**Kick-off: micro serial bus servo**

Builders of small robot arms, moving heads and models keep asking us for a strong servo in the 23 × 12 mm class that takes position commands over a serial bus. They buy it for strength and precision. This is a premium product: cost matters less than torque, play and feel. Plan for 4,000 a year.

**What it must do**
- Run on 6 V and turn through 300 degrees under position control, at 667 degrees a second unloaded.
- Hold 0.15 N m continuously and give 0.44 N m in peaks of up to 2 seconds, on a horn 10 mm long.
- Show no more than 1 degree of lost motion at the output.

**What it must fit**
- The body goes up from below into a frame opening of 23.5 × 12.4 mm and is held against the frame's underside by four M2 screws on a 28.2 × 7.1 mm pattern. The links' side plates keep the same 12.4 mm clear all the way down.
- At most 36 mm long and 35 mm high over everything except the lead, and at most 25 g.
- Users' horns have a 25-tooth spline, 4.95 mm outside, and a central M2 screw.
- A 150 mm lead carries ground, supply and half-duplex data to a keyed three-way plug of 2.5 mm pitch.

**Surroundings and care**
- Indoor use with household dust, no water. A tug on the lead must not reach the electronics.
- Users must be able to open it with a small screwdriver to renew the grease.

**Who makes it**
We are a precision machine shop that cuts its own gears. Our smallest gear hob is module 0.3, and we cannot grind bores under 3 mm.

---

**Torque in a 12 mm slot**

The width rules everything. Between the side plates I have 12.4 mm, so I set the body at 12.1 and look for the largest motor that goes in. A 12 mm coreless motor with its usual 6 V winding runs at 16,700 rpm and stalls at 4.5 mN m and 1.35 A. If the controller holds it to 1.25 A, it gives 4.2 mN m. For 0.44 N m, with 70% efficiency through the gears, I need 0.44 / (0.0042 × 0.7) = 150:1. The speed follows: 16,700 / 150 = 111 rpm, or 667 degrees a second. With that winding both targets come out exactly, with nothing spare: it gives less torque once warm, and any drag costs speed.

So the motor is wound to order with three quarters of the turns, in wire of a third more section. On 6 V it runs at 22,300 rpm and stalls at 6.0 mN m and 2.4 A, or at 5.2 mN m and 2.1 A behind the 0.36 ohm of bridge and lead. The controller holds it to 1.68 A, for the same 4.2 mN m, and the output to 667 degrees a second. With the winding 70 K warmer, 2.5 × 1.27 + 0.36 = 3.54 ohm still let 1.69 A through.

The continuous 0.15 N m asks for 0.15 / (150 × 0.7) = 1.4 mN m, about 0.57 A. The winding is 6 / 2.4 = 2.5 ohm, so it makes 0.8 W there but 7.1 W at 1.68 A, which warms it by about 50 K in 2 s. The controller therefore falls back to 0.6 A after 2 s of overload.

The motor could lie along the case, but its pinion would then drive a crown wheel, which our hobs cannot cut. I stand it upright at one end. The 8 mm position sensor goes beside it, under the output shaft. Together they take 20 mm of the 21.6 mm inside length. The gears run on a deck above both, and the board lies flat below.

**Four stages on two pins**

A planetary train needs internal teeth, which a hob cannot cut either, so I use plain spur stages. Three of them would need 5.3:1 each. Even with 7-tooth pinions that means 37 teeth of module 0.3, about 11.4 mm over the tips even with a shift of −0.5, and 0.35 mm a side for clearance and wall together. Four stages work: 27/7 × 30/8 × 29/9 × 29/9 = 150.2. The largest gear is then 9.32 mm across, in a room 10 mm wide.

Such a wheel can move sideways by only about 0.35 mm, so all the axes must stand on the centreline. The output is at x = −5.8, pin A at 0, pin B at 5.7 and the motor at 5.15. Gears 1 and 3 share pin A, gear 2 runs on pin B, and the wheels pass over one another with at least 0.25 mm between faces.

Pin B stands almost over the motor pinion. I carry it on a bridge that rises from the deck over that pinion, and make wheel 2 a hat whose hollow hub covers the bridge with 0.2 mm to spare. Wheel 3 would hit the output shaft, so the shaft has a 2.3 mm neck there: 5.8 − 4.55 − 1.15 leaves 0.1 mm.

**Steel where the load is**

The output gear's base radius is 3.94 mm, so at 0.44 N m one tooth carries 0.44 / 0.00394 = 112 N. One stage back, wheel 3 sees 38 N. I estimate nominal root stresses of 460 MPa in the last mesh and 220 MPa in wheel 3, before any notch factor. The output gear and pinions 1 to 3 are therefore case-hardened 16MnCr5. The wheels are brass C360, which yields at about 310 MPa, and the lightly loaded motor pinion is brass too.

A compound gear in one piece would leave the hob no runout beside the larger wheel. I hob each wheel and pinion separately and press them together. The pinion's teeth run on into a shortened stub, 0.08 mm larger than the wheel's round bore, and bite into the brass at any angle. Pressing closes the thin pinions on pin A by about 0.005 mm, so their bores are reamed to 1.22 for a 1.2 mm pin. We cannot grind bores that small after hardening, so they are gauged before the wheels go on. A bore 0.001 mm wider adds 0.001 × (1 + 9/29) / 4.43 rad, or 0.017 degrees, of lost motion on pinion 3, and 0.004 on the other two together. At +0.008 mm all three would bring my estimate of 0.9 degrees to 1.07, so the gauge stops at +0.003 mm, which costs some scrap. A pin may be 0.003 mm under size, which adds as much again and would make it 0.9 + 6 × 0.021 = 1.03. So we measure the pins too, and give thin ones pinions with tighter bores: the two together may add 0.003 mm of play at most.

The shaft is one piece: spline, bearing seats, gear and sensor tail. Its neck takes 16 × 440 / (π × 2.3³) = 184 MPa in torsion. With the worst bending from the gear and a 10 mm horn, the combined stress is about 390 MPa.

The bearings are 5 × 8 × 2 above and 2 × 6 × 2.5 below, 8 mm apart between centres. At stall the lower one takes 112 × 3.65 / 8 = 51 N from the gear and 19 N from a horn loaded at mid-spline. That is 20 N over the static rating of a 2 × 5 × 2.5, so I use the larger one and order it with a static rating over 70 N, which its maker has still to confirm. At 0.15 N m the total is 24 N. The upper one takes 61 N from the gear and 63 N from the horn at stall.

**A case with no wall beside the motor**

Moulded plastic would need three tools for 4,000 servos a year. It would also have to hold a gear pin in a press seat only 0.9 mm long. We mill the case from 6061-T6, which also takes heat from the motor.

The motor bore is 12.06 mm in a 12.1 mm body, which would leave 0.02 mm of wall. I open it instead as a window 3.5 mm wide on each side. At the window's edge the wall is 0.28 mm, falling to 0.10 mm at the seam, where the bore has a lead-in. A 0.1 mm polyester label closes each window.

There are three pieces. The middle case holds motor, sensor, lower bearing and both pins, with the bearing seat and pin holes cut in one holding. The motor's 3.5 mm boss sits in a 3.51 mm seat, which sets the first mesh without adjustment; glue only keeps it there. The top cover carries the upper bearing, the tops of the pins and the mounting ears. The bottom case carries the board. Four M1.4 × 10 screws enter from each end.

The sensor is a hollow potentiometer pressed on the shaft's flatted tail, so it reads the output itself. Its 320 degree track covers the travel, which the controller limits. The 21 × 10 mm board lies on a double-sided adhesive film. Two wires go to the motor and three to the sensor, long enough for the board to lie beside the open case for soldering. The lead leaves through a moulded rubber grommet, trapped at the seam, whose inner flange laps the notch by 1 mm.

**Putting it together**

Lower bearing and pins go into the middle case, then the shims and gear 1. The motor comes up from below with its pinion on, and gear 2 goes over it. The upper bearing is pressed on the shaft, gear 3 nests in the neck, and both go in together. The cover follows, then sensor, soldering, the bottom case, set flush with the middle one as it is screwed on, and labels. To grease it, the user takes off the horn, peels back the labels, which bridge all three pieces, and takes out four screws. The motor is bonded in and is not a spare part.

**Check against the brief**

- Opening: met, with 0.15 mm a side round the 23.2 × 12.1 mm body. The frame's edge must be deburred, because the fillets at the ears' roots reach 0.05 mm under it.
- Side plates: met, narrowly. At the general tolerance a case could be 0.1 mm wider and leave nothing beside the labels, so all three case pieces are held to 12.1 +0/−0.05 mm, at most 12.3 mm over the labels. The sides of the cover and the middle case are milled in one holding with their pin holes, because the pins decide how these two line up; play and hole positions let them shift by 0.03 mm. The bottom case could shift by up to 0.08 mm, so it is set flush as it is screwed on. 12.4 − 12.3 − 0.03 leaves 0.07 mm for the errors of milling and setting.
- Screw pattern, spline, M2 horn screw, lead and plug: met as drawn, with 28.2 × 7.1 mm, 25 teeth at 4.95 mm, an M2 thread, about 150 mm of lead and three keyed ways at 2.5 mm.
- Length 32.2 mm of 36, height 31.8 mm of 35: met.
- Mass: met by the budget at 20 g of the 25 allowed, of which the motor is 6.5 g and the case about 8 g.
- 0.44 N m on a 10 mm horn: to be tested. On paper the motor gives 0.0042 × 150 × 0.7 = 0.44 N m until its winding is 70 K warmer, and a 2 s peak takes about 50 K of that. A peak that follows long holding starts warmer and may fall short towards its end. Holding at 0.8 W may use up the other 20 K, so the motor's thermal resistance must be found: above 25 K per watt the winding must change. The lower bearing carries 70 N, and its maker has still to confirm a static rating above that.
- 667 degrees a second: to be tested. At the 16,700 rpm this needs, the motor has 5.2 × (1 − 16,700 / 22,300) = 1.3 mN m left for drag in the gears, which is not yet measured.
- 0.15 N m continuous: to be tested. The motor gives it at 0.57 A, but the winding's temperature and the wear of the teeth are not proven.
- 6 V supply and 300 degrees: met by motor and sensor, with ±150 degrees inside the 320 degree track, but there is no hard stop behind the controller. Whether users' arms need one is still to be asked.
- Position control over the bus: not shown. The board is a bare plate in the model, so its parts must be laid out and its firmware written.
- Lost motion: missed at the limits. The estimate is 0.9 degrees, and 0.9 + 3 × 0.021 = 0.96 with every pinion at the 0.003 mm of added play that bore and pin may have together. Pin A may also stand 0.006 mm too far from the output, which adds 2 × 0.006 × tan 27° / 4.43 rad, or 0.08, and makes 1.04. The last mesh must get less backlash, or pin A's hole a closer position. It has still to be measured.
- Dust and a tug on the lead: to be tested. Labels and grommet only cover their openings, and the gap round the output shaft stays open; nothing is sealed.
- Greasing: met, but the labels may need replacing each time.
- Shop limits: met in size. Every gear is module 0.3, and no bore under 3 mm is ground. But the last two stages have a pressure angle of 25 degrees and the first two 20, so we need a hob for each.
- Cost: not costed.

Stall remains an overload. The gear flanks pass their lasting pressure, so frequent stalls will shorten life. This stays open: we must ask how many peaks a servo has to survive, and work out the fatigue of flanks, tooth roots and the shaft's neck for that number, notches included. The upper bearing's 124 N has still to be checked against its rating. The grip of wheel 3 on its stub at stall needs a test. The screw holes leave only 0.35 mm to the case's edge and, in the bottom case, 0.21 mm to the lead-in of the motor bore; a trial piece must show that these walls survive milling and screwing.

design.py (build123d, millimetres) builds the pieces and their assembly, and ends with product, the parts list, where each made piece names the folder of its shop programs.

FILE: design.py
"""Micro serial bus servo, 23 x 12 mm: coreless motor, four spur stages, potentiometer, milled aluminium case."""
from collections import namedtuple
from math import acos, cos, pi, radians, sin, tan

from build123d import *


# Case. Heights count from the bottom face; the case pieces and the output shaft share that datum.
CASE_L, CASE_W, CASE_R = 23.2, 12.1, 1.0
SEAM_Z, SHOULDER_Z, DECK_Z, TOP_Z, BOSS_Z = 8.4, 19.3, 19.9, 27.5, 28.5
OUTPUT_X, PIN_A_X, PIN_B_X, MOTOR_X = -5.8, 0.0, 5.7, 5.15
LIP_L, LIP_W, LIP_SCALLOP_R, LIP_CORNER_R, LIP_PLAY = 21.9, 10.8, 1.6, 0.6, 0.04
WINDOW_W, WINDOW_Z0, WINDOW_Z1 = 3.5, 3.2, 18.2

# Lead-ins: lip, bay and pocket have 45 degrees, and round seats a steeper cone of the same depth
LEAD_IN, LEAD_ANGLE = 0.3, 30
FLARE = LEAD_IN * tan(radians(LEAD_ANGLE))  # by which that cone widens a radius

# Case screws, M1.4 x 10: four from above and four from below
SCREW_X, SCREW_Y = 10.45, 4.9
SCREW_D, SCREW_PITCH, SCREW_L, SCREW_HOLE_D, THREAD_L = 1.4, 0.3, 10.0, 1.6, 3.4
HEAD_D, HEAD_H, RECESS_R, RECESS_H = 2.2, 0.65, 1.25, 0.7
CORNERS = [(sx * SCREW_X, sy * SCREW_Y) for sx, sy in ((-1, -1), (1, -1), (1, 1), (-1, 1))]

# Bottom case
FLOOR_T, WALL_T, BAY_CLIP, BAY_R = 0.7, 0.8, 3.2, 1.6  # bay of the board
BAY_L, BAY_W = CASE_L - 2 * WALL_T, CASE_W - 2 * WALL_T

# Middle case
MOTOR_BORE_D = 12.06  # leaves a bonding gap round the can
PILOT_PLAY, PILOT_L = 0.01, 1.4  # the reamed seat of the motor's front boss, which sets the first mesh
ROOM_W, ROOM_R = 9.4, 3.2  # wiring room
TONGUE_X, TONGUE_L, TONGUE_H, TONGUE_PLAY = -4.0, 5.0, 0.9, 0.08  # register in the bottom case
POT_POCKET, POT_POCKET_R, POT_Z0, POT_Z1 = 8.1, 1.6, 13.7, 16.9
TAIL_HOLE_D = 3.8  # clears the lower bearing's inner ring
RISER_D, RISER_Z = 2.4, 20.05  # lifts gear 1 off the deck and lengthens the seat of pin A
BRIDGE_D, BRIDGE_Z, BRIDGE_CLEAR_R, BRIDGE_TIP_R = 5.2, 22.7, 4.55, 0.3  # carries pin B over the motor pinion
PINION_ROOM_D, PINION_ROOM_Z = 3.3, 21.15

TOP_CHAMFER, BOSS_D, BOSS_CHAMFER, SHAFT_HOLE_D = 0.5, 9.2, 0.5, 5.3
BLEND_R = 0.2  # at the foot of the boss and the roots of the ears
EAR_X, EAR_Z0, EAR_Z1, EAR_CHAMFER = 16.1, 20.8, 21.8, 0.2
MOUNT_X, MOUNT_Y, MOUNT_D, SLOT_X, SLOT_W = 14.1, 3.55, 2.1, 13.7, 2.0  # for M2 screws, at 28.2 x 7.1
LIP_ROOM_Z, GEAR_ROOM_R, GEAR_ROOM_Z, PAD_D, PAD_Z, PIN_HOLE_Z = 20.0, 5.0, 25.4, 2.1, 25.25, 26.8
RING_ROOM_D, RING_ROOM_H, END_PLAY = 6.6, 0.2, 0.08  # at the upper bearing

# Bearings: bore, outside, width, height of the underside. At the rated torque both have a static safety over 1.8;
# at stall the lower one carries 70 N, so its static rating must be higher.
Bearing = namedtuple("Bearing", "bore d w z")
UPPER = Bearing(5.0, 8.0, 2.0, 25.65)  # MR85, open
LOWER = Bearing(2.0, 6.0, 2.5, DECK_Z - 2.5)  # MR62ZZ
RING_GAP, BALL_D, BALLS = 0.7, 0.9, 13  # the gap is between the two rings
SEAT_Z = UPPER.z + UPPER.w + END_PLAY

# Gear pins: diameter, length, height of the foot
Pin = namedtuple("Pin", "d length z")
PIN_A, PIN_B = Pin(1.2, 8.0, 18.5), Pin(1.0, 5.0, 21.5)
PINS = [(PIN_A_X, PIN_A), (PIN_B_X, PIN_B)]
PIN_SEATS_Z = [RISER_Z, BRIDGE_Z]
PIN_GRIP, PIN_PLAY, PIN_TOP_PLAY = 0.01, 0.015, 0.02  # pressed into reamed seats; play in the gears and in the cover
BORE_CLOSURE = 0.005  # by which a pressed wheel closes the thin-walled pinions on pin A; they are reamed that much larger
BORE_A, BORE_B = PIN_A.d + PIN_PLAY + BORE_CLOSURE, PIN_B.d + PIN_PLAY
PIN_VENT_D = 0.6  # through the floor of each seat
SHIM_D, SHIM_BORE, SHIM_T = 2.0, 1.25, 0.1  # a thrust shim under each compound gear
SHIM_PLAY = 0.05  # end play of gear 1; gears 2 and 3 have 0.1 under their pads in the cover

# Gears: teeth, profile shift, pressure angle, outside diameter, thinning of the teeth for backlash, height of the underside, face width.
MODULE = 0.3
Gear = namedtuple("Gear", "teeth shift angle tip_d thinning z width")
FACE_GAP = 0.25  # between faces that pass each other: more than end play and tilt together
MOTOR_PINION = Gear(7, 0.5, 20, 2.92, 0.01, 19.5, 1.5)
WHEEL_1 = Gear(27, -0.33, 20, 8.5, 0.05, RISER_Z + SHIM_T, 0.7)
WHEEL_2 = Gear(30, -0.5, 20, 9.3, 0.02, WHEEL_1.z + WHEEL_1.width + FACE_GAP, 0.75)
PINION_1 = Gear(8, 0.5, 20, 3.24, 0.01, WHEEL_1.z, 1.85)
PINION_2 = Gear(9, 0.3, 25, 3.44, 0.01, BRIDGE_Z + SHIM_T, 2.35)
PINION_3 = Gear(9, 0.3, 25, 3.44, 0.01, PINION_1.z + PINION_1.width + SHIM_PLAY + SHIM_T, 3.0)
OUTPUT_GEAR = Gear(29, 0.045, 25, 9.32, 0.01, PINION_1.z + PINION_1.width + FACE_GAP, 1.5)
WHEEL_3 = Gear(29, -0.3, 25, 9.1, 0.01, OUTPUT_GEAR.z + OUTPUT_GEAR.width + FACE_GAP, 1.15)
ROOT_ROUND, TOOTH_CHAMFER = 0.3 * MODULE, 0.1  # height of the round root; chamfer on the pinions' tooth ends
# 150.2 : 1 in all. Contact ratios are 1.2 to 1.3; backlash and the play on the pins come to 0.9 degrees at the output.
STAGES = [(MOTOR_PINION, WHEEL_1), (PINION_1, WHEEL_2), (PINION_2, WHEEL_3), (PINION_3, OUTPUT_GEAR)]
HAT_D, HAT_Z, HAT_CHAMFER = 6.7, 23.5, 0.25  # hub of wheel 2
HOLLOW_D, HOLLOW_Z = 5.6, 22.9  # in that hub

# Each wheel's round bore is pressed on a stub of its pinion, up to the full teeth. The stub's shortened teeth bite into the brass
# like a straight knurl, so it goes in at any angle; its tapered end centres it. The wheel's bore, and the stub's length
Stub = namedtuple("Stub", "bore length on_top")
STUB_1 = Stub(2.5, WHEEL_1.width, False)
STUB_2 = Stub(2.9, HAT_Z - PINION_2.z, False)
STUB_3 = Stub(2.9, WHEEL_3.width, True)
STUB_GRIP, STUB_TAPER = 0.08, 0.08  # interference, and by how much the radius falls along the lead-in
PINION_GRIP = 0.01  # of the motor pinion on its shaft, the least that outlasts the scatter of a reamed bore
UPPER_GRIP, LOWER_GRIP = 0.002, 0.006  # interference of the upper bearing on the shaft (js5) and of the lower one in the deck (M7)

# Output shaft
SPLINE_D, SPLINE_ROOT_D, SPLINE_TEETH = 4.95, 4.4, 25  # 25T servo spline, with gaps of 90 degrees
SPLINE_Z0, SPLINE_Z1, SPLINE_CHAMFER = 28.4, 31.8, 0.45
RELIEF_D, RELIEF_Z = 4.1, 27.8
NECK_D, NECK_R, STEM_D = 2.3, 0.25, 2.5
COLLAR_D, COLLAR_T = 5.6, 0.25  # under the upper bearing
JOURNAL_PLAY = 0.005  # in the lower bearing
TAIL_D, TAIL_FLAT, TAIL_Z, FLAT_Z, TAIL_CHAMFER = 1.6, 0.4, 14.4, 17.0, 0.45  # for the potentiometer's D-hole, 1.6 x 1.2
TAIL_GRIP = 0.03  # the tail is tight in the plastic rotor, so the sensor follows without play
HORN_THREAD_D, HORN_THREAD_PITCH, HORN_SINK_D = 2.0, 0.4, 2.5  # M2 for the horn's screw
HORN_THREAD_L, HORN_DRILL_L = 3.8, 4.7

# Motor, 12 x 15 coreless
MOTOR_D, CAN_Z, CAP_Z, MOTOR_SHAFT_D = 12.0, 4.6, 3.3, 1.0
CAN_L = WINDOW_Z1 - CAN_Z
MOTOR_BOSS_D, MOTOR_BOSS_H = 3.5, 1.0  # centring boss
LUG_X, LUG_Y, LUG_H = -3.6, 2.7, 0.6  # solder lugs, from the motor's axis toward the wiring room

# Potentiometer
POT_SIZE, POT_H, POT_ROTOR_D = 8.0, POT_Z1 - POT_Z0, 3.2
POT_PIN_Y, POT_PIN_PITCH, POT_PIN_L = -3.2, 1.6, 1.2

# Board, its film and its solder pads
FILM_T, BOARD_L, BOARD_W, BOARD_T, BOARD_CLIP = 0.1, 21.0, 10.0, 0.8, 3.1
BOARD_Z = FLOOR_T + FILM_T
LEAD_PADS = [(-9.0, y) for y in (-1.4, 0, 1.4)]  # ground, supply, data
POT_PADS = [(x, -3.9) for x in (-6.2, -4.9, -3.6)]  # 3.3 V, wiper, ground
MOTOR_PADS = [(9.0, y) for y in (-0.9, 0.9)]

# Grommet: width and height of each part, and its length along the lead
FLANGE_W, FLANGE_H, FLANGE_T = 5.8, 4.2, 1.0
NOSE_W, NOSE_H, NOSE_L, NOSE_TAPER = 5.0, 3.4, 2.2, 8
NOTCH_W, NOTCH_H = 4.2, 2.0  # waist, in the notch of the bottom case
WAIST_GRIP = 0.2  # by which the seam squeezes the waist
LEAD_Z = SEAM_Z - NOTCH_H / 2
BARB_W, BARB_H, BARB_T, BARB_R = 6.4, 4.0, 1.5, 0.5  # inner flange: it laps the notch by 1 all round
BARB_ROOM_L, BARB_ROOM_W, BARB_ROOM_R, BARB_ROOM_H = 2.4, 6.6, 0.55, 4.3  # its room, across the seam

# Lead and wires
CORE_D, WIRE_D = 0.9, 0.6
PLUG_L, PLUG_W, PLUG_H, PLUG_PITCH = 7.6, 9.9, 3.3, 2.5  # Molex 5264, three ways
PLUG_X, LOOP_X, LOOP_R = -26, -84, 7

# A label closes each window
LABEL_W, LABEL_H, LABEL_R, LABEL_T, LABEL_Z = 8.0, 20.5, 1.2, 0.1, 11.35

ON_FLOOR = (Align.CENTER, Align.CENTER, Align.MIN)


def level(z):
    return Plane.XY.offset(z)


def polar(r, angle):
    return (r * cos(angle), r * sin(angle))


def root_d(gear):
    return MODULE * (gear.teeth - 2.5 + 2 * gear.shift)


# Outlines


def gear_outline(gear):
    """Involute teeth with round roots, the first one on +X."""
    alpha, pitch = radians(gear.angle), 2 * pi / gear.teeth
    base, root, tip = MODULE * gear.teeth / 2 * cos(alpha), root_d(gear) / 2, gear.tip_d / 2
    thickness = MODULE * (pi / 2 + 2 * gear.shift * tan(alpha)) - gear.thinning
    heel = root + ROOT_ROUND
    foot = base if base > heel + 0.02 else heel

    def half(r):
        """Half the angle that a tooth takes up at that radius."""
        roll = acos(min(base / r, 1))
        return thickness / (MODULE * gear.teeth) + tan(alpha) - alpha - tan(roll) + roll

    edges = []
    for middle in (k * pitch for k in range(gear.teeth)):
        for side in (-1, 1):
            edges.append(Edge.make_three_point_arc(*[polar(r, middle + side * half(r)) for r in (foot, (foot + tip) / 2, tip)]))
            if foot > heel:
                edges.append(Edge.make_line(*[polar(r, middle + side * half(foot)) for r in (heel, foot)]))
        edges.append(Edge.make_three_point_arc(*[polar(tip, middle + side * half(tip)) for side in (-1, 0, 1)]))
        edges.append(Edge.make_three_point_arc(*[polar(r, middle + a) for r, a in ((heel, half(foot)), (root, pitch / 2), (heel, pitch - half(foot)))]))
    with BuildSketch(mode=Mode.PRIVATE) as outline:
        make_face(edges)
    return outline.sketch


def tooth_gaps(gear):
    with BuildSketch(level(gear.z), mode=Mode.PRIVATE) as gaps:
        Circle(gear.tip_d)
        add(gear_outline(gear), mode=Mode.SUBTRACT)
    return gaps.sketch


def spline_gaps():
    with BuildSketch(level(SPLINE_Z0), mode=Mode.PRIVATE) as gaps:
        with PolarLocations(SPLINE_ROOT_D / 2, SPLINE_TEETH):
            Polygon((0, 0), (0.28, -0.28), (0.5, 0), (0.28, 0.28), align=None)
    return gaps.sketch


def half_section(profile):
    """The half section (radius, height) of a round piece."""
    with BuildSketch(Plane.XZ, mode=Mode.PRIVATE) as section:
        Polygon(*profile, align=None)
    return section.sketch


def clipped(length, width, clip, radius=0):
    """A rectangle with its corners cut off."""
    with BuildSketch(mode=Mode.PRIVATE) as outline:
        Rectangle(length, width)
        chamfer(outline.vertices(), clip)
        if radius:
            fillet(outline.vertices(), radius)
    return outline.sketch


def rounded(length, width, radius, x=0.0):
    with BuildSketch(mode=Mode.PRIVATE) as outline:
        with Locations((x, 0)):
            RectangleRounded(length, width, radius)
    return outline.sketch


def case_outline():
    return rounded(CASE_L, CASE_W, CASE_R)


def bay_outline():
    return clipped(BAY_L, BAY_W, BAY_CLIP, BAY_R)


def room_outline():
    """From the cable end into the motor's bore."""
    return rounded(MOTOR_X + BAY_L / 2, ROOM_W, ROOM_R, (MOTOR_X - BAY_L / 2) / 2)


def pot_pocket_outline():
    return rounded(POT_POCKET, POT_POCKET, POT_POCKET_R, OUTPUT_X)


def barb_room_outline():
    return rounded(BARB_ROOM_L, BARB_ROOM_W, BARB_ROOM_R, (BARB_ROOM_L - BAY_L) / 2)


def lip_outline(play=0.0):
    """The deck's edge, scalloped round the screws; with play, its recess in the cover."""
    with BuildSketch(mode=Mode.PRIVATE) as outline:
        Rectangle(LIP_L + 2 * play, LIP_W + 2 * play)
        with Locations(*CORNERS):
            Circle(LIP_SCALLOP_R - play, mode=Mode.SUBTRACT)
        fillet(outline.vertices(), LIP_CORNER_R + play)
    return outline.sketch


def head_recesses():
    """Corner notches for the screw heads, open to both sides."""
    size = 5 * RECESS_R
    reach = size / 2 - RECESS_R
    with BuildSketch(mode=Mode.PRIVATE) as notches:
        with GridLocations(2 * (SCREW_X + reach), 2 * (SCREW_Y + reach), 2, 2):
            RectangleRounded(size, size, RECESS_R)
    return notches.sketch


def gear_room_outline():
    with BuildSketch(mode=Mode.PRIVATE) as room:
        with Locations(((OUTPUT_X + PIN_B_X) / 2, 0)):
            SlotCenterToCenter(PIN_B_X - OUTPUT_X, 2 * GEAR_ROOM_R)
    return room.sketch


def ear_outline():
    """Both ears, each with its open slot."""
    with BuildSketch(mode=Mode.PRIVATE) as ears:
        RectangleRounded(2 * EAR_X, CASE_W, CASE_R)
        with Locations((-EAR_X, 0), (EAR_X, 0)):
            SlotCenterToCenter(2 * (EAR_X - SLOT_X), SLOT_W, mode=Mode.SUBTRACT)
    return ears.sketch


def board_outline():
    return clipped(BOARD_L, BOARD_W, BOARD_CLIP)


def film_outline():
    return clipped(BOARD_L, BOARD_W, BOARD_CLIP, BAY_R)


def label_outline():
    return rounded(LABEL_W, LABEL_H, LABEL_R)


def lead_way():
    """The flat lead's section, round which the grommet is moulded."""
    with BuildSketch(Plane.YZ, mode=Mode.PRIVATE) as way:
        SlotOverall(3 * CORE_D, CORE_D)
    return way.sketch


# Case


def lead_in(d, x, z, way):
    """The cone at the mouth of a round seat that runs from height z up (1) or down (-1)."""
    with BuildPart(mode=Mode.PRIVATE) as cone:
        with Locations(Plane((x, 0, z), z_dir=(0, 0, way))):
            Cone(d / 2 + FLARE, d / 2 - FLARE, 2 * LEAD_IN, align=ON_FLOOR)
    return cone.part


def bridge():
    """Round under the hat of wheel 2, hollowed where wheel 1 passes."""
    with BuildPart(mode=Mode.PRIVATE) as post:
        with Locations((PIN_B_X, 0, DECK_Z)):
            Cylinder(BRIDGE_D / 2, BRIDGE_Z - DECK_Z, align=ON_FLOOR)
        with Locations((PIN_A_X, 0, DECK_Z)):
            Cylinder(BRIDGE_CLEAR_R, BRIDGE_Z - DECK_Z, rotation=(0, 0, 180), align=ON_FLOOR, mode=Mode.SUBTRACT)
        fillet(post.edges().filter_by(Axis.Z).sort_by(Axis.X)[:2], BRIDGE_TIP_R)
    return post.part


def seam_cuts():
    """What the bottom and middle cases share across their seam: the motor's bore, its two windows and the room of the grommet's inner flange."""
    with BuildPart(mode=Mode.PRIVATE) as cuts:
        with Locations((MOTOR_X, 0, WINDOW_Z0)):
            Cylinder(MOTOR_BORE_D / 2, WINDOW_Z1 - WINDOW_Z0, align=ON_FLOOR)
            Box(WINDOW_W, 2 * CASE_W, WINDOW_Z1 - WINDOW_Z0, align=ON_FLOOR)
        extrude(level(LEAD_Z) * barb_room_outline(), BARB_ROOM_H / 2, both=True)
    return cuts.part


def make_bottom_case():
    with BuildPart() as case:
        extrude(case_outline(), SEAM_Z)
        extrude(level(FLOOR_T) * bay_outline(), SEAM_Z, mode=Mode.SUBTRACT)
        chamfer(case.faces().sort_by(Axis.Z)[-1].inner_wires()[0].edges(), LEAD_IN)
        add(seam_cuts(), mode=Mode.SUBTRACT)
        add(lead_in(MOTOR_BORE_D, MOTOR_X, SEAM_Z, -1), mode=Mode.SUBTRACT)
        with Locations((-CASE_L / 2, 0, LEAD_Z)):
            Box(3 * WALL_T, NOTCH_W, NOTCH_H, mode=Mode.SUBTRACT)
        extrude(head_recesses(), RECESS_H, mode=Mode.SUBTRACT)
        with Locations(*CORNERS):
            Hole(SCREW_HOLE_D / 2)
    return case.part


def make_middle_case():
    with BuildPart() as case:
        extrude(level(SEAM_Z) * case_outline(), SHOULDER_Z - SEAM_Z)
        extrude(level(SHOULDER_Z) * lip_outline(), DECK_Z - SHOULDER_Z)
        chamfer(case.edges().group_by(Axis.Z)[-1], LEAD_IN)
        add(bridge())
        with Locations((PIN_A_X, 0, DECK_Z)):
            Cylinder(RISER_D / 2, RISER_Z - DECK_Z, align=ON_FLOOR)
        with Locations((TONGUE_X, 0, SEAM_Z - TONGUE_H)):  # the wiring room leaves a tongue of it on each side
            Box(TONGUE_L, BAY_W - 2 * TONGUE_PLAY, TONGUE_H, align=ON_FLOOR)
        extrude(room_outline(), POT_Z0, mode=Mode.SUBTRACT)
        extrude(pot_pocket_outline(), POT_Z1, mode=Mode.SUBTRACT)
        chamfer(case.faces().filter_by(Plane.XY).filter_by_position(Axis.Z, POT_Z0 - 0.01, POT_Z0 + 0.01)[0].inner_wires()[0].edges(), LEAD_IN)
        add(seam_cuts(), mode=Mode.SUBTRACT)
        with Locations((MOTOR_X, 0, 0)):
            Cylinder((MOTOR_BOSS_D + PILOT_PLAY) / 2, WINDOW_Z1 + PILOT_L, align=ON_FLOOR, mode=Mode.SUBTRACT)
            Cylinder(PINION_ROOM_D / 2, PINION_ROOM_Z, align=ON_FLOOR, mode=Mode.SUBTRACT)
        with Locations((OUTPUT_X, 0, DECK_Z)):
            Hole((LOWER.d - LOWER_GRIP) / 2, LOWER.w)
            Hole(TAIL_HOLE_D / 2)
        for (x, pin), top in zip(PINS, PIN_SEATS_Z):
            with Locations((x, 0, pin.z)):
                Cylinder((pin.d - PIN_GRIP) / 2, pin.length, align=ON_FLOOR, mode=Mode.SUBTRACT)
                Cylinder(PIN_VENT_D / 2, 2, mode=Mode.SUBTRACT)
            add(lead_in(pin.d - PIN_GRIP, x, top, -1), mode=Mode.SUBTRACT)
        add([lead_in(MOTOR_BORE_D, MOTOR_X, SEAM_Z, 1), lead_in(MOTOR_BOSS_D + PILOT_PLAY, MOTOR_X, WINDOW_Z1, 1),
             lead_in(LOWER.d - LOWER_GRIP, OUTPUT_X, DECK_Z, -1)], mode=Mode.SUBTRACT)
        with Locations(*CORNERS):  # M1.4, tapped from both ends
            Cylinder((SCREW_D - SCREW_PITCH) / 2, DECK_Z, align=ON_FLOOR, mode=Mode.SUBTRACT)
            with Locations((0, 0, SEAM_Z), (0, 0, SHOULDER_Z - THREAD_L)):
                Cylinder(SCREW_D / 2, THREAD_L, align=ON_FLOOR, mode=Mode.SUBTRACT)
    return case.part


def ear_blends():
    """The fillet along each end wall, where it meets its ear."""
    with BuildPart(mode=Mode.PRIVATE) as blends:
        extrude(level(EAR_Z0) * rounded(2 * EAR_X, 2 * CASE_W, CASE_R), EAR_Z1 - EAR_Z0)
        extrude(level(EAR_Z1) * case_outline(), 2 * BLEND_R)
        fillet(blends.faces().filter_by(Plane.XY).sort_by(Axis.Z)[-2].inner_wires()[0].edges(), BLEND_R)
        with Locations(level(EAR_Z1)):
            Box(2 * EAR_X, CASE_W, BLEND_R, align=ON_FLOOR, mode=Mode.INTERSECT)
    return blends.part


def make_top_cover():
    with BuildPart() as cover:
        extrude(level(SHOULDER_Z) * case_outline(), TOP_Z - SHOULDER_Z)
        chamfer(cover.edges().group_by(Axis.Z)[-1], TOP_CHAMFER)
        with Locations((OUTPUT_X, 0, TOP_Z)):
            Cylinder(BOSS_D / 2, BOSS_Z - TOP_Z, align=ON_FLOOR)
        chamfer(cover.edges().group_by(Axis.Z)[-1], BOSS_CHAMFER)
        fillet(cover.faces().filter_by(Plane.XY).sort_by(Axis.Z)[-2].inner_wires()[0].edges(), BLEND_R)
        add(ear_blends())
        with BuildPart() as ears:
            extrude(level(EAR_Z0) * ear_outline(), EAR_Z1 - EAR_Z0)
            with Locations(level(EAR_Z1)), GridLocations(2 * MOUNT_X, 2 * MOUNT_Y, 2, 2):
                Hole(MOUNT_D / 2)
            chamfer(ears.edges().group_by(Axis.Z)[-1], EAR_CHAMFER)
            with Locations(level(EAR_Z0)), GridLocations(0, CASE_W - EAR_CHAMFER, 1, 2):  # the chamfer stops short of the walls
                Box(2 * (SLOT_X - EAR_CHAMFER), EAR_CHAMFER, EAR_Z1 - EAR_Z0, align=ON_FLOOR)
        extrude(level(TOP_Z - RECESS_H) * head_recesses(), RECESS_H, mode=Mode.SUBTRACT)
        extrude(lip_outline(LIP_PLAY), LIP_ROOM_Z, mode=Mode.SUBTRACT)
        extrude(gear_room_outline(), GEAR_ROOM_Z, mode=Mode.SUBTRACT)
        for x, pin in PINS:  # a pad over each gear, with the hole for its pin
            with Locations((x, 0, PAD_Z)):
                Cylinder(PAD_D / 2, GEAR_ROOM_Z - PAD_Z, align=ON_FLOOR)
                Cylinder((pin.d + PIN_TOP_PLAY) / 2, PIN_HOLE_Z - PAD_Z, align=ON_FLOOR, mode=Mode.SUBTRACT)
            add(lead_in(pin.d + PIN_TOP_PLAY, x, PAD_Z, 1), mode=Mode.SUBTRACT)
        add(lead_in(UPPER.d, OUTPUT_X, GEAR_ROOM_Z, 1), mode=Mode.SUBTRACT)
        with Locations((OUTPUT_X, 0, GEAR_ROOM_Z)):  # seat of the upper bearing; its shoulder touches the outer ring only
            Cylinder(UPPER.d / 2, SEAT_Z - GEAR_ROOM_Z, align=ON_FLOOR, mode=Mode.SUBTRACT)
            Cylinder(RING_ROOM_D / 2, SEAT_Z + RING_ROOM_H - GEAR_ROOM_Z, align=ON_FLOOR, mode=Mode.SUBTRACT)
            Hole(SHAFT_HOLE_D / 2)
        with Locations(*CORNERS):
            Cylinder(SCREW_HOLE_D / 2, TOP_Z, align=ON_FLOOR, mode=Mode.SUBTRACT)
    return cover.part


# Gear train


def make_output_shaft():
    gear_top, collar = OUTPUT_GEAR.z + OUTPUT_GEAR.width, UPPER.z - COLLAR_T
    tail, journal, seat, rim = TAIL_D + TAIL_GRIP, LOWER.bore - JOURNAL_PLAY, UPPER.bore + UPPER_GRIP, OUTPUT_GEAR.tip_d + 0.1
    steps = [(tail - 2 * TAIL_CHAMFER, TAIL_Z), (tail, TAIL_Z + TAIL_CHAMFER), (tail, FLAT_Z), (journal, FLAT_Z + LEAD_IN), (journal, DECK_Z),
             (STEM_D, DECK_Z), (STEM_D, OUTPUT_GEAR.z), (rim, OUTPUT_GEAR.z), (rim, gear_top),
             (NECK_D, gear_top), (NECK_D, collar), (COLLAR_D, collar), (COLLAR_D, UPPER.z), (seat, UPPER.z),
             (seat, RELIEF_Z - LEAD_IN), (seat - 2 * FLARE, RELIEF_Z), (RELIEF_D, RELIEF_Z), (RELIEF_D, SPLINE_Z0),
             (SPLINE_D, SPLINE_Z0), (SPLINE_D, SPLINE_Z1 - SPLINE_CHAMFER), (SPLINE_D - 2 * SPLINE_CHAMFER, SPLINE_Z1)]
    with BuildPart() as shaft:
        with BuildSketch(Plane.XZ) as section:
            Polygon((0, TAIL_Z), *[(d / 2, z) for d, z in steps], (0, SPLINE_Z1), align=None)
            fillet(section.vertices().filter_by(lambda v: NECK_D / 2 - 0.01 < v.X < STEM_D / 2 + 0.01 and v.Y > DECK_Z + 0.01), NECK_R)
        revolve(axis=Axis.Z)
        extrude(tooth_gaps(OUTPUT_GEAR), OUTPUT_GEAR.width, mode=Mode.SUBTRACT)
        extrude(spline_gaps(), SPLINE_Z1 - SPLINE_Z0, mode=Mode.SUBTRACT)
        with Locations((TAIL_FLAT + TAIL_GRIP / 2, 0, TAIL_Z)):
            Box(TAIL_D, 2 * TAIL_D, FLAT_Z - TAIL_Z, align=(Align.MIN, Align.CENTER, Align.MIN), mode=Mode.SUBTRACT)
        with Locations(level(SPLINE_Z1)):
            Hole((HORN_THREAD_D - HORN_THREAD_PITCH) / 2, HORN_DRILL_L)
            CounterSinkHole(HORN_THREAD_D / 2, HORN_SINK_D / 2, HORN_THREAD_L, 90)
    return shaft.part


def pinion_profile(gear, stub=None):
    """The turned blank's outside, as (radius, height) from the underside up."""
    tip, top = gear.tip_d / 2, gear.width
    toothed_end = [(tip, top - TOOTH_CHAMFER), (tip - TOOTH_CHAMFER, top)]
    if not stub:
        return [(tip - TOOTH_CHAMFER, 0), (tip, TOOTH_CHAMFER), *toothed_end]
    seat = (stub.bore + STUB_GRIP) / 2
    profile = [(seat - STUB_TAPER, 0), (seat, LEAD_IN), (seat, stub.length), (tip, stub.length), *toothed_end]
    return [(r, top - z) for r, z in reversed(profile)] if stub.on_top else profile


def pinion(gear, bore_d, stub=None):
    """Its pin or shaft enters from below."""
    with BuildPart() as piece:
        revolve(half_section([(0, 0), *pinion_profile(gear, stub), (0, gear.width)]), Axis.Z)
        extrude(gear_outline(gear._replace(tip_d=gear.tip_d + 0.02)), gear.width, mode=Mode.INTERSECT)
        Hole(bore_d / 2)
        add(lead_in(bore_d, 0, 0, 1), mode=Mode.SUBTRACT)
    return piece.part


def make_pinion_1():
    return pinion(PINION_1, BORE_A, STUB_1)


def make_pinion_2():
    return pinion(PINION_2, BORE_B, STUB_2)


def make_pinion_3():
    return pinion(PINION_3, BORE_A, STUB_3)


def make_motor_pinion():
    return pinion(MOTOR_PINION, MOTOR_SHAFT_D - PINION_GRIP)


def flat_wheel(gear, stub):
    with BuildPart() as piece:
        extrude(gear_outline(gear), gear.width)
        Hole(stub.bore / 2)
    return piece.part


def make_wheel_1():
    return flat_wheel(WHEEL_1, STUB_1)


def make_wheel_2():
    """A hat, whose hollow covers the bridge."""
    with BuildPart() as hat:
        Cylinder(HAT_D / 2, HAT_Z - WHEEL_2.z, align=ON_FLOOR)
        chamfer(hat.edges().group_by(Axis.Z)[-1], HAT_CHAMFER)
        extrude(gear_outline(WHEEL_2), WHEEL_2.width)
        Cylinder(HOLLOW_D / 2, HOLLOW_Z - WHEEL_2.z, align=ON_FLOOR, mode=Mode.SUBTRACT)
        Hole(STUB_2.bore / 2)
    return hat.part


def make_wheel_3():
    return flat_wheel(WHEEL_3, STUB_3)


# Grommet, films and board


def make_grommet():
    """The lead runs along X; the origin is on the case's outer face."""
    with BuildPart() as grommet:
        with BuildSketch(Plane.YZ):
            RectangleRounded(FLANGE_W, FLANGE_H, 0.5)
        extrude(amount=-FLANGE_T)
        with BuildSketch(Plane.YZ.offset(-FLANGE_T)):
            RectangleRounded(NOSE_W, NOSE_H, 0.7)
        extrude(amount=-NOSE_L, taper=NOSE_TAPER)
        with BuildSketch(Plane.YZ):
            Rectangle(NOTCH_W, NOTCH_H + WAIST_GRIP)
        extrude(amount=WALL_T)
        extrude(rounded(BARB_T, BARB_W, BARB_R, WALL_T + BARB_T / 2), BARB_H / 2, both=True)
        extrude(lead_way(), FLANGE_T + NOSE_L, both=True, mode=Mode.SUBTRACT)
    return grommet.part


def make_label():
    with BuildPart() as label:
        extrude(label_outline(), LABEL_T)
    return label.part


def make_insulating_film():
    with BuildPart() as film:
        extrude(film_outline(), FILM_T)
    return film.part


def make_control_board():
    with BuildPart() as board:
        extrude(board_outline(), BOARD_T)
    return board.part


# Bought parts


def make_case_screw():
    with BuildPart() as screw:
        Cylinder(HEAD_D / 2, HEAD_H, align=ON_FLOOR)
        fillet(screw.edges().group_by(Axis.Z)[-1], 0.35)
        with Locations(level(-SCREW_L)):
            Cylinder(SCREW_D / 2, SCREW_L, align=ON_FLOOR)
        chamfer(screw.edges().group_by(Axis.Z)[0], 0.15)
        with BuildSketch(Plane.XZ, Plane.YZ):  # cross recess, PH0
            Polygon((-0.7, HEAD_H), (-0.2, 0), (0.2, 0), (0.7, HEAD_H), align=None)
        extrude(amount=0.16, both=True, mode=Mode.SUBTRACT)
    return screw.part


def make_pin(pin):
    with BuildPart() as piece:
        Cylinder(pin.d / 2, pin.length, align=ON_FLOOR)
        chamfer(piece.edges().filter_by(GeomType.CIRCLE), 0.1)
    return piece.part


def make_shim():
    with BuildPart() as shim:
        Cylinder(SHIM_D / 2, SHIM_T, align=ON_FLOOR)
        Hole(SHIM_BORE / 2)
    return shim.part


def make_inner_ring(bearing):
    with BuildPart() as ring:
        Cylinder((bearing.bore + bearing.d) / 4 - RING_GAP / 2, bearing.w, align=ON_FLOOR)
        Hole(bearing.bore / 2)
        chamfer(ring.edges().filter_by(GeomType.CIRCLE), 0.06)
        with Locations(level(bearing.w / 2)):  # raceway
            Torus((bearing.bore + bearing.d) / 4, BALL_D / 2 + 0.02, mode=Mode.SUBTRACT)
    return ring.part


def make_outer_ring(bearing, balls, shielded):
    """With its balls, and their cage or the two shields."""
    track = (bearing.bore + bearing.d) / 4
    with BuildPart() as ring:
        Cylinder(bearing.d / 2, bearing.w, align=ON_FLOOR)
        chamfer(ring.edges().filter_by(GeomType.CIRCLE), 0.1)
        Hole(track + RING_GAP / 2)
        with Locations(level(bearing.w / 2)), PolarLocations(track, balls):
            Sphere(BALL_D / 2, rotation=(0, 90, 0))
        with BuildSketch(Plane.XZ):
            if shielded:
                with Locations((track + 0.1, 0.15), (track + 0.1, bearing.w - 0.15)):
                    Rectangle(0.8, 0.1)
            else:
                with Locations((track, bearing.w / 2)):
                    Rectangle(0.35, bearing.w - 0.6)
        revolve(axis=Axis.Z)
    return ring.part


def make_motor_stator():
    """Can, centring boss with the front bush, and the magnet that stands inside the winding; the origin is on the front face."""
    r, boss, hole = MOTOR_D / 2, MOTOR_BOSS_D / 2, MOTOR_SHAFT_D / 2 + 0.02
    with BuildPart() as stator:
        with BuildSketch(Plane.XZ) as section:
            Polygon((hole, MOTOR_BOSS_H), (boss, MOTOR_BOSS_H), (boss, 0), (r, 0), (r, -CAN_L), (r - 0.6, -CAN_L), (r - 0.6, -0.8),
                    (1.4, -0.8), (1.4, -1.4), (4.5, -1.4), (4.5, 2.4 - CAN_L), (hole, 2.4 - CAN_L), align=None)
            fillet(section.vertices().group_by(Axis.X)[-1].sort_by(Axis.Y)[-1], 0.6)
        revolve(axis=Axis.Z)
    return stator.part


def make_motor_rotor():
    """Shaft, commutator and the ironless cup winding."""
    r, tip, tail = MOTOR_SHAFT_D / 2, MOTOR_PINION.z + MOTOR_PINION.width - WINDOW_Z1, CAP_Z + 0.1 - WINDOW_Z1
    with BuildPart() as rotor:
        revolve(half_section([(0, tip), (r - 0.1, tip), (r, tip - 0.1), (r, 2.2 - CAN_L), (4.7, 2.2 - CAN_L), (4.7, -1.2), (5.2, -1.2), (5.2, 1.3 - CAN_L),
                              (1.0, 1.3 - CAN_L), (1.0, 0.05 - CAN_L), (r, 0.05 - CAN_L), (r, tail), (0, tail)]), Axis.Z)
    return rotor.part


def make_motor_cap():
    """Brush cap with two solder lugs; its bush is open, so an anvil can back the shaft while the pinion is pressed on."""
    with BuildPart() as cap:
        Cylinder(MOTOR_D / 2 - 0.05, CAN_Z - CAP_Z, align=ON_FLOOR)
        chamfer(cap.edges().group_by(Axis.Z)[0], LEAD_IN)
        Hole(MOTOR_SHAFT_D / 2 + 0.02)
        with Locations((LUG_X, -LUG_Y, -LUG_H), (LUG_X, LUG_Y, -LUG_H)):
            Box(1.4, 0.9, LUG_H, align=ON_FLOOR)
    return cap.part


def make_potentiometer():
    with BuildPart() as pot:
        extrude(rounded(POT_SIZE, POT_SIZE, POT_POCKET_R + 0.1), POT_H)
        Hole(POT_ROTOR_D / 2 + 0.03)
        with Locations(level(POT_H / 2)):  # room of the wiper
            Cylinder(POT_ROTOR_D, 1.2, mode=Mode.SUBTRACT)
        with Locations((0, POT_PIN_Y, -POT_PIN_L)), GridLocations(POT_PIN_PITCH, 0, 3, 1):
            Box(0.8, 0.3, POT_PIN_L, align=ON_FLOOR)
    return pot.part


def make_potentiometer_rotor():
    with BuildPart() as rotor:
        Cylinder(POT_ROTOR_D / 2, POT_H - 0.3, align=ON_FLOOR)
        with Locations(level(POT_H / 2)):
            Cylinder(POT_ROTOR_D - 0.2, 1.0)
        with BuildSketch():  # D-hole, 1.6 x 1.2
            Circle(TAIL_D / 2)
            with Locations((TAIL_FLAT, 0)):
                Rectangle(TAIL_D, 2 * TAIL_D, align=(Align.MIN, Align.CENTER), mode=Mode.SUBTRACT)
        extrude(amount=POT_H, mode=Mode.SUBTRACT)
        chamfer(rotor.faces().sort_by(Axis.Z)[-1].inner_wires()[0].edges(), LEAD_IN)
    return rotor.part


def make_plug():
    """The lead enters at x = 0; two ribs on one face key it."""
    from_rear = (Align.MIN, Align.CENTER, Align.MIN)
    with BuildPart() as plug:
        Box(PLUG_L, PLUG_W, PLUG_H, align=from_rear)
        with Locations(level(PLUG_H)), GridLocations(0, 3 * PLUG_PITCH, 1, 2):
            Box(PLUG_L - 1.5, 0.9, 0.6, align=from_rear)
        with Locations((PLUG_L, 0, PLUG_H / 2)), GridLocations(0, PLUG_PITCH, 1, 3):
            Box(PLUG_L, 1.0, 1.0, mode=Mode.SUBTRACT)
    return plug.part


def meshed(wheel, wheel_angle, pinion_gear, toward):
    """The angle at which a pinion, lying from its wheel toward that direction, takes the wheel's teeth in its gaps."""
    return (toward + 180 + (180 - (wheel_angle - toward) * wheel.teeth) / pinion_gear.teeth) % (360 / pinion_gear.teeth)

ANGLE_3 = meshed(OUTPUT_GEAR, 0, PINION_3, 0)
ANGLE_2 = meshed(WHEEL_3, ANGLE_3, PINION_2, 0)
ANGLE_1 = meshed(WHEEL_2, ANGLE_2, PINION_1, 180)
ANGLE_0 = meshed(WHEEL_1, ANGLE_1, MOTOR_PINION, 0)

if __name__ == "__main__":
    screw, shim, label = make_case_screw(), make_shim(), make_label()
    assembly = Compound(children=[
        Location() * make_middle_case(),  # Middle case-1
        Location() * make_bottom_case(),  # Bottom case-1
        Location() * make_top_cover(),  # Top cover-1
        *[Location((x, y, TOP_Z - RECESS_H)) * screw for x, y in CORNERS],  # Cover screw
        *[Location((x, y, RECESS_H), (180, 0, 0)) * screw for x, y in CORNERS],  # Bottom screw
        Location((OUTPUT_X, 0, 0)) * make_output_shaft(),  # Output shaft-1
        Location((OUTPUT_X, 0, UPPER.z)) * make_inner_ring(UPPER),  # Upper bearing inner ring-1
        Location((OUTPUT_X, 0, UPPER.z)) * make_outer_ring(UPPER, BALLS, shielded=False),  # Upper bearing outer ring-1
        Location((OUTPUT_X, 0, LOWER.z)) * make_inner_ring(LOWER),  # Lower bearing inner ring-1
        Location((OUTPUT_X, 0, LOWER.z)) * make_outer_ring(LOWER, BALLS // 2 + 1, shielded=True),  # Lower bearing outer ring-1
        Location((PIN_A_X, 0, PIN_A.z)) * make_pin(PIN_A),  # Gear pin A-1
        Location((PIN_B_X, 0, PIN_B.z)) * make_pin(PIN_B),  # Gear pin B-1
        *[Location(at) * shim for at in ((PIN_A_X, 0, RISER_Z), (PIN_B_X, 0, BRIDGE_Z), (PIN_A_X, 0, PINION_3.z - SHIM_T))],  # Thrust shim
        Location((PIN_A_X, 0, PINION_3.z), ANGLE_3) * make_pinion_3(),  # Pinion 3-1
        Location((PIN_A_X, 0, WHEEL_3.z), ANGLE_3) * make_wheel_3(),  # Wheel 3-1
        Location((PIN_B_X, 0, PINION_2.z), ANGLE_2) * make_pinion_2(),  # Pinion 2-1
        Location((PIN_B_X, 0, WHEEL_2.z), ANGLE_2) * make_wheel_2(),  # Wheel 2-1
        Location((PIN_A_X, 0, PINION_1.z), ANGLE_1) * make_pinion_1(),  # Pinion 1-1
        Location((PIN_A_X, 0, WHEEL_1.z), ANGLE_1) * make_wheel_1(),  # Wheel 1-1
        Location((MOTOR_X, 0, MOTOR_PINION.z), ANGLE_0) * make_motor_pinion(),  # Motor pinion-1
        Location((MOTOR_X, 0, WINDOW_Z1)) * make_motor_stator(),  # Motor stator-1
        Location((MOTOR_X, 0, WINDOW_Z1)) * make_motor_rotor(),  # Motor rotor-1
        Location((MOTOR_X, 0, CAP_Z)) * make_motor_cap(),  # Motor brush cap-1
        Location((OUTPUT_X, 0, POT_Z0)) * make_potentiometer(),  # Potentiometer-1
        Location((OUTPUT_X, 0, POT_Z0)) * make_potentiometer_rotor(),  # Potentiometer rotor-1
        Location((0, 0, FLOOR_T)) * make_insulating_film(),  # Insulating film-1
        Location((0, 0, BOARD_Z)) * make_control_board(),  # Control board-1
        Location((-CASE_L / 2, 0, LEAD_Z)) * make_grommet(),  # Grommet-1
        *[Location((MOTOR_X, side * CASE_W / 2, LABEL_Z), (-90 * side, 0, 0)) * label for side in (1, -1)],  # Label
        Location((PLUG_X, 0, 0)) * make_plug(),  # Plug-1
    ])

    def made(folder, material, finish):
        return {"folder": folder, "material": material, "finish": finish}

    def bought(name, material, finish, grams):
        return {"bought": name, "material": material, "finish": finish, "grams": grams}

    def joint(name, kind, at, **more):
        return {"name": name, "type": kind, "on": "case", "moves": name, "at": list(at), "axis": [0, 0, 1], **more}

    def mesh(follower, driver, stage, between):
        return {"follows": follower, "drive": driver, "ratio": -stage[1].teeth / stage[0].teeth, "between": between}

    def put(*copies, way=(0, 0, 1), travel=15):
        return {"put": list(copies), "from": list(way), "travel": travel}

    def fit(x, z, d, under, over, **more):
        return {"at": [x, 0, z], "d": d, "size": [under, over], **more}

    def wire(d, finish, *points):
        return {"d": d, "finish": finish, "through": [["case", list(at), list(way)] for at, way in points]}

    ALUMINIUM, BRASS, GEAR_STEEL, RACE_STEEL = "aluminium 6061-T6", "brass C360", "case-hardening steel 16MnCr5", "bearing steel 100Cr6"
    MOTOR = "coreless DC motor 12 x 15, 6 V, wound for 22300 rpm, 6.0 mN m and 2.4 A at stall"
    POT = "hollow-shaft position potentiometer 5 kohm, 8 x 8, 320 deg, endless"
    MR85, MR62 = "ball bearing MR85 open, 5 x 8 x 2", "ball bearing MR62ZZ, 2 x 6 x 2.5, static rating over 70 N"
    CASE_SCREW = {**bought("miniature cross-recess pan screw M1.4 x 10, thread lock", "steel", "nickel", 0.12),
                  "threads": [{"male": True, "d": SCREW_D, "pitch": SCREW_PITCH, "from": [0, 0, 0], "to": [0, 0, -SCREW_L]}]}
    DOWN, PAD_TOP, FOUR = (0, 0, -1), BOARD_Z + BOARD_T, range(1, 5)

    TRAVEL, COVER_LIFT = 150, 16
    SCREW_TURNS = 360 * (COVER_LIFT + 2) / SCREW_PITCH
    screws_out, screws_in = ({f"cover screw {k}": angle for k in FOUR} for angle in (SCREW_TURNS, 0))

    OUT, BACK, TURN_R, TURN_X = (-1, 0, 0), (1, 0, 0), 3 * CORE_D + 0.1, -10.45
    lead = [wire(CORE_D, finish,
                 ((x - 0.3, y, PAD_TOP + CORE_D / 2), (1, 0, 0.45)), ((TURN_X + TURN_R, k * CORE_D, LEAD_Z - TURN_R), (0, 0, 1)),
                 ((TURN_X, k * CORE_D, LEAD_Z), OUT), ((-CASE_L / 2 - FLANGE_T - NOSE_L, k * CORE_D, LEAD_Z), OUT),
                 ((LOOP_X / 2, k * CORE_D, LEAD_Z - 2.5), (-1, 0, -0.15)), ((LOOP_X, -LOOP_R + k * CORE_D, 1), (-1, 0, -0.05)),
                 ((LOOP_X - LOOP_R + k * CORE_D, 0, 0.6), (0, 1, 0)), ((LOOP_X, LOOP_R - k * CORE_D, 0.6), BACK),
                 ((PLUG_X - 12, -k * CORE_D, 1), BACK), ((PLUG_X, -k * PLUG_PITCH, PLUG_H / 2), BACK))
            for k, (x, y), finish in zip((-1, 0, 1), LEAD_PADS, ("black plastic", "black plastic", "white plastic"))]
    # The inner wires, about 25 long, let the board lie beside the open case for soldering; they fold into the wiring room.
    FOLD_R, POT_FOOT, RUN_Z = 3 * WIRE_D + 0.2, POT_Z0 - POT_PIN_L, CAP_Z - WIRE_D / 2 - 0.1
    pot_wires = [wire(WIRE_D, finish,
                      ((pin_x, POT_PIN_Y, POT_FOOT), DOWN), ((pin_x, POT_PIN_Y + FOLD_R, POT_FOOT - FOLD_R), (0, 1, 0)),
                      ((pin_x, FOLD_R, POT_FOOT - FOLD_R), (0, 1, 0)), (((pin_x + x) / 2, 2 * FOLD_R, POT_FOOT - 2 * FOLD_R), DOWN),
                      ((x, FOLD_R, POT_FOOT - 3 * FOLD_R), (0, -1, 0)), ((x, y + FOLD_R, POT_FOOT - 3 * FOLD_R), (0, -1, 0)),
                      ((x, y, POT_FOOT - 4 * FOLD_R), DOWN), ((x, y, PAD_TOP), DOWN))
                 for pin_x, (x, y), finish in zip((OUTPUT_X + k * POT_PIN_PITCH for k in (-1, 0, 1)), POT_PADS, ("red plastic", "yellow plastic", "black plastic"))]
    motor_wires = [wire(WIRE_D, finish,
                        ((x + 0.5, y, PAD_TOP + WIRE_D / 2), (-1, 0, 0.2)), ((x - 2.5, y, RUN_Z), OUT), ((0, y, RUN_Z), OUT),
                        ((turn_x, y - k * 0.3, turn_z), (-1, 0, 0)), ((turn_x - FOLD_R, k * 0.8, turn_z), (0, k, 0)),
                        ((turn_x, k * (LUG_Y + 0.1), turn_z), BACK), ((-0.5, k * LUG_Y, RUN_Z), BACK), ((MOTOR_X + LUG_X, k * LUG_Y, RUN_Z), BACK))
                   for k, (x, y), (turn_x, turn_z), finish in zip((1, -1), MOTOR_PADS, ((-3.2, 4.0), (-4.2, 3.2)), ("red plastic", "blue plastic"))]

    product = {
        "name": "Micro serial bus servo",
        "yearly": 4000,
        "pieces": {
            "Middle case": made("middle_case", ALUMINIUM, "#b3122b anodised"),
            "Bottom case": made("bottom_case", ALUMINIUM, "aluminium"),
            "Top cover": made("top_cover", ALUMINIUM, "aluminium"),
            "Output shaft": made("output_shaft", GEAR_STEEL, "steel"),
            **{f"Pinion {k}": made(f"pinion_{k}", GEAR_STEEL, "steel") for k in (1, 2, 3)},
            **{f"Wheel {k}": made(f"wheel_{k}", BRASS, "brass") for k in (1, 2, 3)},
            "Motor pinion": made("motor_pinion", BRASS, "brass"),
            "Control board": made("control_board", "FR4", "green plastic"),
            "Insulating film": made("insulating_film", "PET", "#d9a520 plastic"),
            "Label": made("label", "PET", "black plastic"),
            "Grommet": made("grommet", "TPE", "black rubber"),
            "Cover screw": CASE_SCREW,
            "Bottom screw": CASE_SCREW,
            "Gear pin A": bought("hardened ground pin (needle roller, flat ends) 1.2 x 8, +0 -0.003", RACE_STEEL, "steel", 0.07),
            "Gear pin B": bought("hardened ground pin (needle roller, flat ends) 1 x 5, +0 -0.003", RACE_STEEL, "steel", 0.03),
            "Thrust shim": {"bought": "thrust shim washer 1.25 x 2 x 0.1", "material": "phosphor bronze", "finish": "bronze"},
            "Upper bearing inner ring": bought(MR85, RACE_STEEL, "steel", 0.09),
            "Upper bearing outer ring": bought(MR85, RACE_STEEL, "steel", 0.17),
            "Lower bearing inner ring": bought(MR62, RACE_STEEL, "steel", 0.1),
            "Lower bearing outer ring": bought(MR62, RACE_STEEL, "steel", 0.24),
            "Motor stator": bought(MOTOR, "steel", "nickel", 5.4),
            "Motor rotor": bought(MOTOR, "steel", "copper", 0.8),
            "Motor brush cap": bought(MOTOR, "PBT-GF30", "black plastic", 0.3),
            "Potentiometer": bought(POT, "PBT-GF30", "black plastic", 0.3),
            "Potentiometer rotor": bought(POT, "acetal (POM)", "white plastic", 0.05),
            "Plug": bought("keyed plug Molex 5264, 3 ways, 2.5 pitch, 3 A", "PA6", "white plastic", 0.3),
        },
        "bodies": {
            "case": ["Middle case-1"],
            "output": ["Output shaft-1", "Upper bearing inner ring-1", "Lower bearing inner ring-1", "Potentiometer rotor-1"],
            **{f"gear {k}": [f"Wheel {k}-1", f"Pinion {k}-1"] for k in (3, 2, 1)},
            "rotor": ["Motor rotor-1", "Motor pinion-1"],
            "cover": ["Top cover-1"],
            **{f"cover screw {k}": [f"Cover screw-{k}"] for k in FOUR},
        },
        "joins": [
            *[[f"Wheel {k}-1", f"Pinion {k}-1", "press"] for k in (1, 2, 3)],
            ["Motor pinion-1", "Motor rotor-1", "press"],
            *[[f"Gear pin {k}-1", "Middle case-1", "press"] for k in "AB"],
            ["Upper bearing inner ring-1", "Output shaft-1", "press"],
            ["Lower bearing outer ring-1", "Middle case-1", "press"],
            ["Potentiometer rotor-1", "Output shaft-1", "press"],
            ["Motor stator-1", "Middle case-1", "glue"],
            ["Potentiometer-1", "Middle case-1", "glue"],
            ["Insulating film-1", "Bottom case-1", "glue"],  # the film is adhesive on both faces
            ["Control board-1", "Insulating film-1", "glue"],
            *[[f"Label-{k}", "Middle case-1", "glue"] for k in (1, 2)],  # they stick to all three case pieces and are peeled back to open them
        ],
        "joints": [
            joint("output", "hinge", (OUTPUT_X, 0, UPPER.z), range=[-TRAVEL, TRAVEL]),  # limited by the controller; there is no stop
            joint("gear 3", "hinge", (PIN_A_X, 0, WHEEL_3.z)),
            joint("gear 2", "hinge", (PIN_B_X, 0, HAT_Z)),
            joint("gear 1", "hinge", (PIN_A_X, 0, WHEEL_1.z)),
            joint("rotor", "hinge", (MOTOR_X, 0, WINDOW_Z1)),
            *[joint(f"cover screw {k}", "screw", (*at, SHOULDER_Z), pitch=SCREW_PITCH, range=[0, SCREW_TURNS], comes_out=True) for k, at in zip(FOUR, CORNERS)],
            joint("cover", "slide", (OUTPUT_X, 0, UPPER.z), range=[0, COVER_LIFT], comes_out=True, after=screws_out),
        ],
        "couples": [
            mesh("gear 3", "output", STAGES[3], ["Pinion 3-1", "Output shaft-1"]),
            mesh("gear 2", "gear 3", STAGES[2], ["Pinion 2-1", "Wheel 3-1"]),
            mesh("gear 1", "gear 2", STAGES[1], ["Pinion 1-1", "Wheel 2-1"]),
            mesh("rotor", "gear 1", STAGES[0], ["Motor pinion-1", "Wheel 1-1"]),
        ],
        # The controller holds the motor to 1.68 A and 4.2 mN m; x 150.2 x 0.7 gives 0.44 N m. It also holds it to 16700 rpm; / 150.2 gives 111 rpm, or 60 degrees in 0.09 s.
        # At stall one tooth of wheel 3 carries 38 N, a nominal 220 MPa at its root (C360 yields at 310); in the case-hardened last mesh it is 112 N and 460 MPa.
        "drives": [{"joint": "output", "by": ["Motor stator-1", "Motor rotor-1"], "rated": 0.15, "peak": 0.44, "speed": 667}],
        "tools": [{"on": "Output shaft-1", "at": [OUTPUT_X, 0, SPLINE_Z1], "payload_kg": 1.5}],  # it acts on the user's horn, 10 from the axis
        # 6 V, up to 1.68 A at stall, from the host, which has the fuse: the lead's cores bring ground to J1.1, supply to J1.2 and the bus to J1.3.
        # 6 V feeds the bridge U2, which drives the motor from J2 through two wires, and the regulator U3. C9 across J2 damps the brushes' noise.
        # The bridge returns through the shunt R8. U1 reads it, holds the motor to 1.68 A, and after 2 s over 0.6 A (about 50 K in the winding)
        # falls back to the 0.6 A of the rated torque and reports an overload.
        # 3.3 V, 20 mA, from U3 feeds the controller U1, the bus buffer U4 and, through J3 and three wires, the potentiometer.
        # There is no brake and no stop button: the host switches the torque off by command, or cuts the supply.
        "cables": lead + pot_wires + motor_wires,
        "order": [
            put("Middle case-1"),
            put("Lower bearing outer ring-1", "Lower bearing inner ring-1"),
            put("Gear pin A-1", "Gear pin B-1"),
            put("Thrust shim-1", "Thrust shim-2"),
            {"group": "gear 1", "steps": [put("Wheel 1-1"), put("Pinion 1-1", travel=5)]},
            put("@gear 1"),
            put("Thrust shim-3"),
            {"group": "motor", "steps": [put("Motor stator-1", "Motor rotor-1", "Motor brush cap-1"),
                                         put("Motor pinion-1")]},  # pressed flush with the shaft's tip, the shaft's tail standing on an anvil
            put("@motor", way=DOWN),  # its boss centres it and its face stops it; the glue only holds it there
            {"group": "gear 2", "steps": [put("Wheel 2-1"), put("Pinion 2-1", travel=5)]},
            put("@gear 2"),
            {"group": "gear 3", "steps": [put("Pinion 3-1"), put("Wheel 3-1", travel=5)]},
            {"group": "output", "steps": [put("Output shaft-1"),
                                          put("Upper bearing inner ring-1", "Upper bearing outer ring-1"),  # pressed on here, to spare the lower bearing
                                          put("@gear 3", way=(1, 0, 0), travel=8)]},  # wheel 3 nests in the shaft's neck
            put("@output"),
            put("Top cover-1"),
            put(*[f"Cover screw-{k}" for k in FOUR]),
            put("Potentiometer-1", "Potentiometer rotor-1", way=DOWN),  # it centres itself on the tail, and is bonded there
            # The lead and the five wires are soldered to the loose board before it is stuck in
            {"group": "bottom", "steps": [put("Bottom case-1"), put("Insulating film-1"), put("Control board-1"), put("Grommet-1")]},
            put("@bottom", way=DOWN),
            put(*[f"Bottom screw-{k}" for k in FOUR], way=DOWN),  # tightened with the sides of bottom and middle case set flush
            put("Label-1", way=(0, 1, 0), travel=5),
            put("Label-2", way=(0, -1, 0), travel=5),
            put("Plug-1"),  # it comes crimped to the lead, which the grommet is moulded onto
        ],
        "show": [
            {"move": {"output": TRAVEL}, "seconds": 0.8},
            {"move": screws_out, "seconds": 0.5},
            {"move": {"cover": COVER_LIFT}, "seconds": 0.5},
            {"move": {"output": -TRAVEL}, "seconds": 2.4},
            {"move": {"output": 0}, "seconds": 1.2},
            {"move": {"cover": 0}, "seconds": 0.5},
            {"move": screws_in, "seconds": 0.5},
        ],
        # Bearing seat, pin holes and long sides are cut in one holding, on the middle case and on the cover.
        # All three case pieces are 12.1 +0/-0.05 wide, to pass between the side plates with their labels on.
        "tolerances": {
            "Middle case": {"general": "ISO 2768-fH", "datums": [[0, CASE_W / 2 - 0.2, SHOULDER_Z], [OUTPUT_X, 0, LOWER.z + 1], [PIN_B_X, 0, PIN_B.z + 0.5]],
                            "features": [fit(OUTPUT_X, LOWER.z + 1, LOWER.d - LOWER_GRIP, -0.007, 0.006),
                                         fit(MOTOR_X, WINDOW_Z1 + 1, MOTOR_BOSS_D + PILOT_PLAY, 0, 0.008, position=0.04),
                                         *[fit(x, pin.z + 0.5, pin.d - PIN_GRIP, -0.002, 0.002, position=0.012) for x, pin in PINS]]},
            "Top cover": {"general": "ISO 2768-fH", "datums": [[0, CASE_W / 2 - 0.2, SHOULDER_Z], [OUTPUT_X, 0, UPPER.z + 1], [PIN_B_X, 0, PAD_Z + 1]],
                          "features": [fit(x, PAD_Z + 1, pin.d + PIN_TOP_PLAY, 0, 0.012, position=0.02) for x, pin in PINS]},
            "Output shaft": {"features": [fit(0, UPPER.z + 1, UPPER.bore + UPPER_GRIP, -0.004, 0.001)]},
            "Motor pinion": {"features": [fit(0, 1, MOTOR_SHAFT_D - PINION_GRIP, 0, 0.004)]},
            **{f"Pinion {k}": {"features": [fit(0, 1, bore, -0.008, 0.003)]} for k, bore in ((1, BORE_A), (2, BORE_B), (3, BORE_A))},  # gauged after hardening; what the pin is under size comes off the upper limit
        },
        "spec": {"grams": 20, "volts": 6, "size": [None, CASE_W, SPLINE_Z1], "mates": [["Output shaft-1", "M2"]],
                 "loads": [{"joint": "output", "newton_metres": 0.44}]},
    }
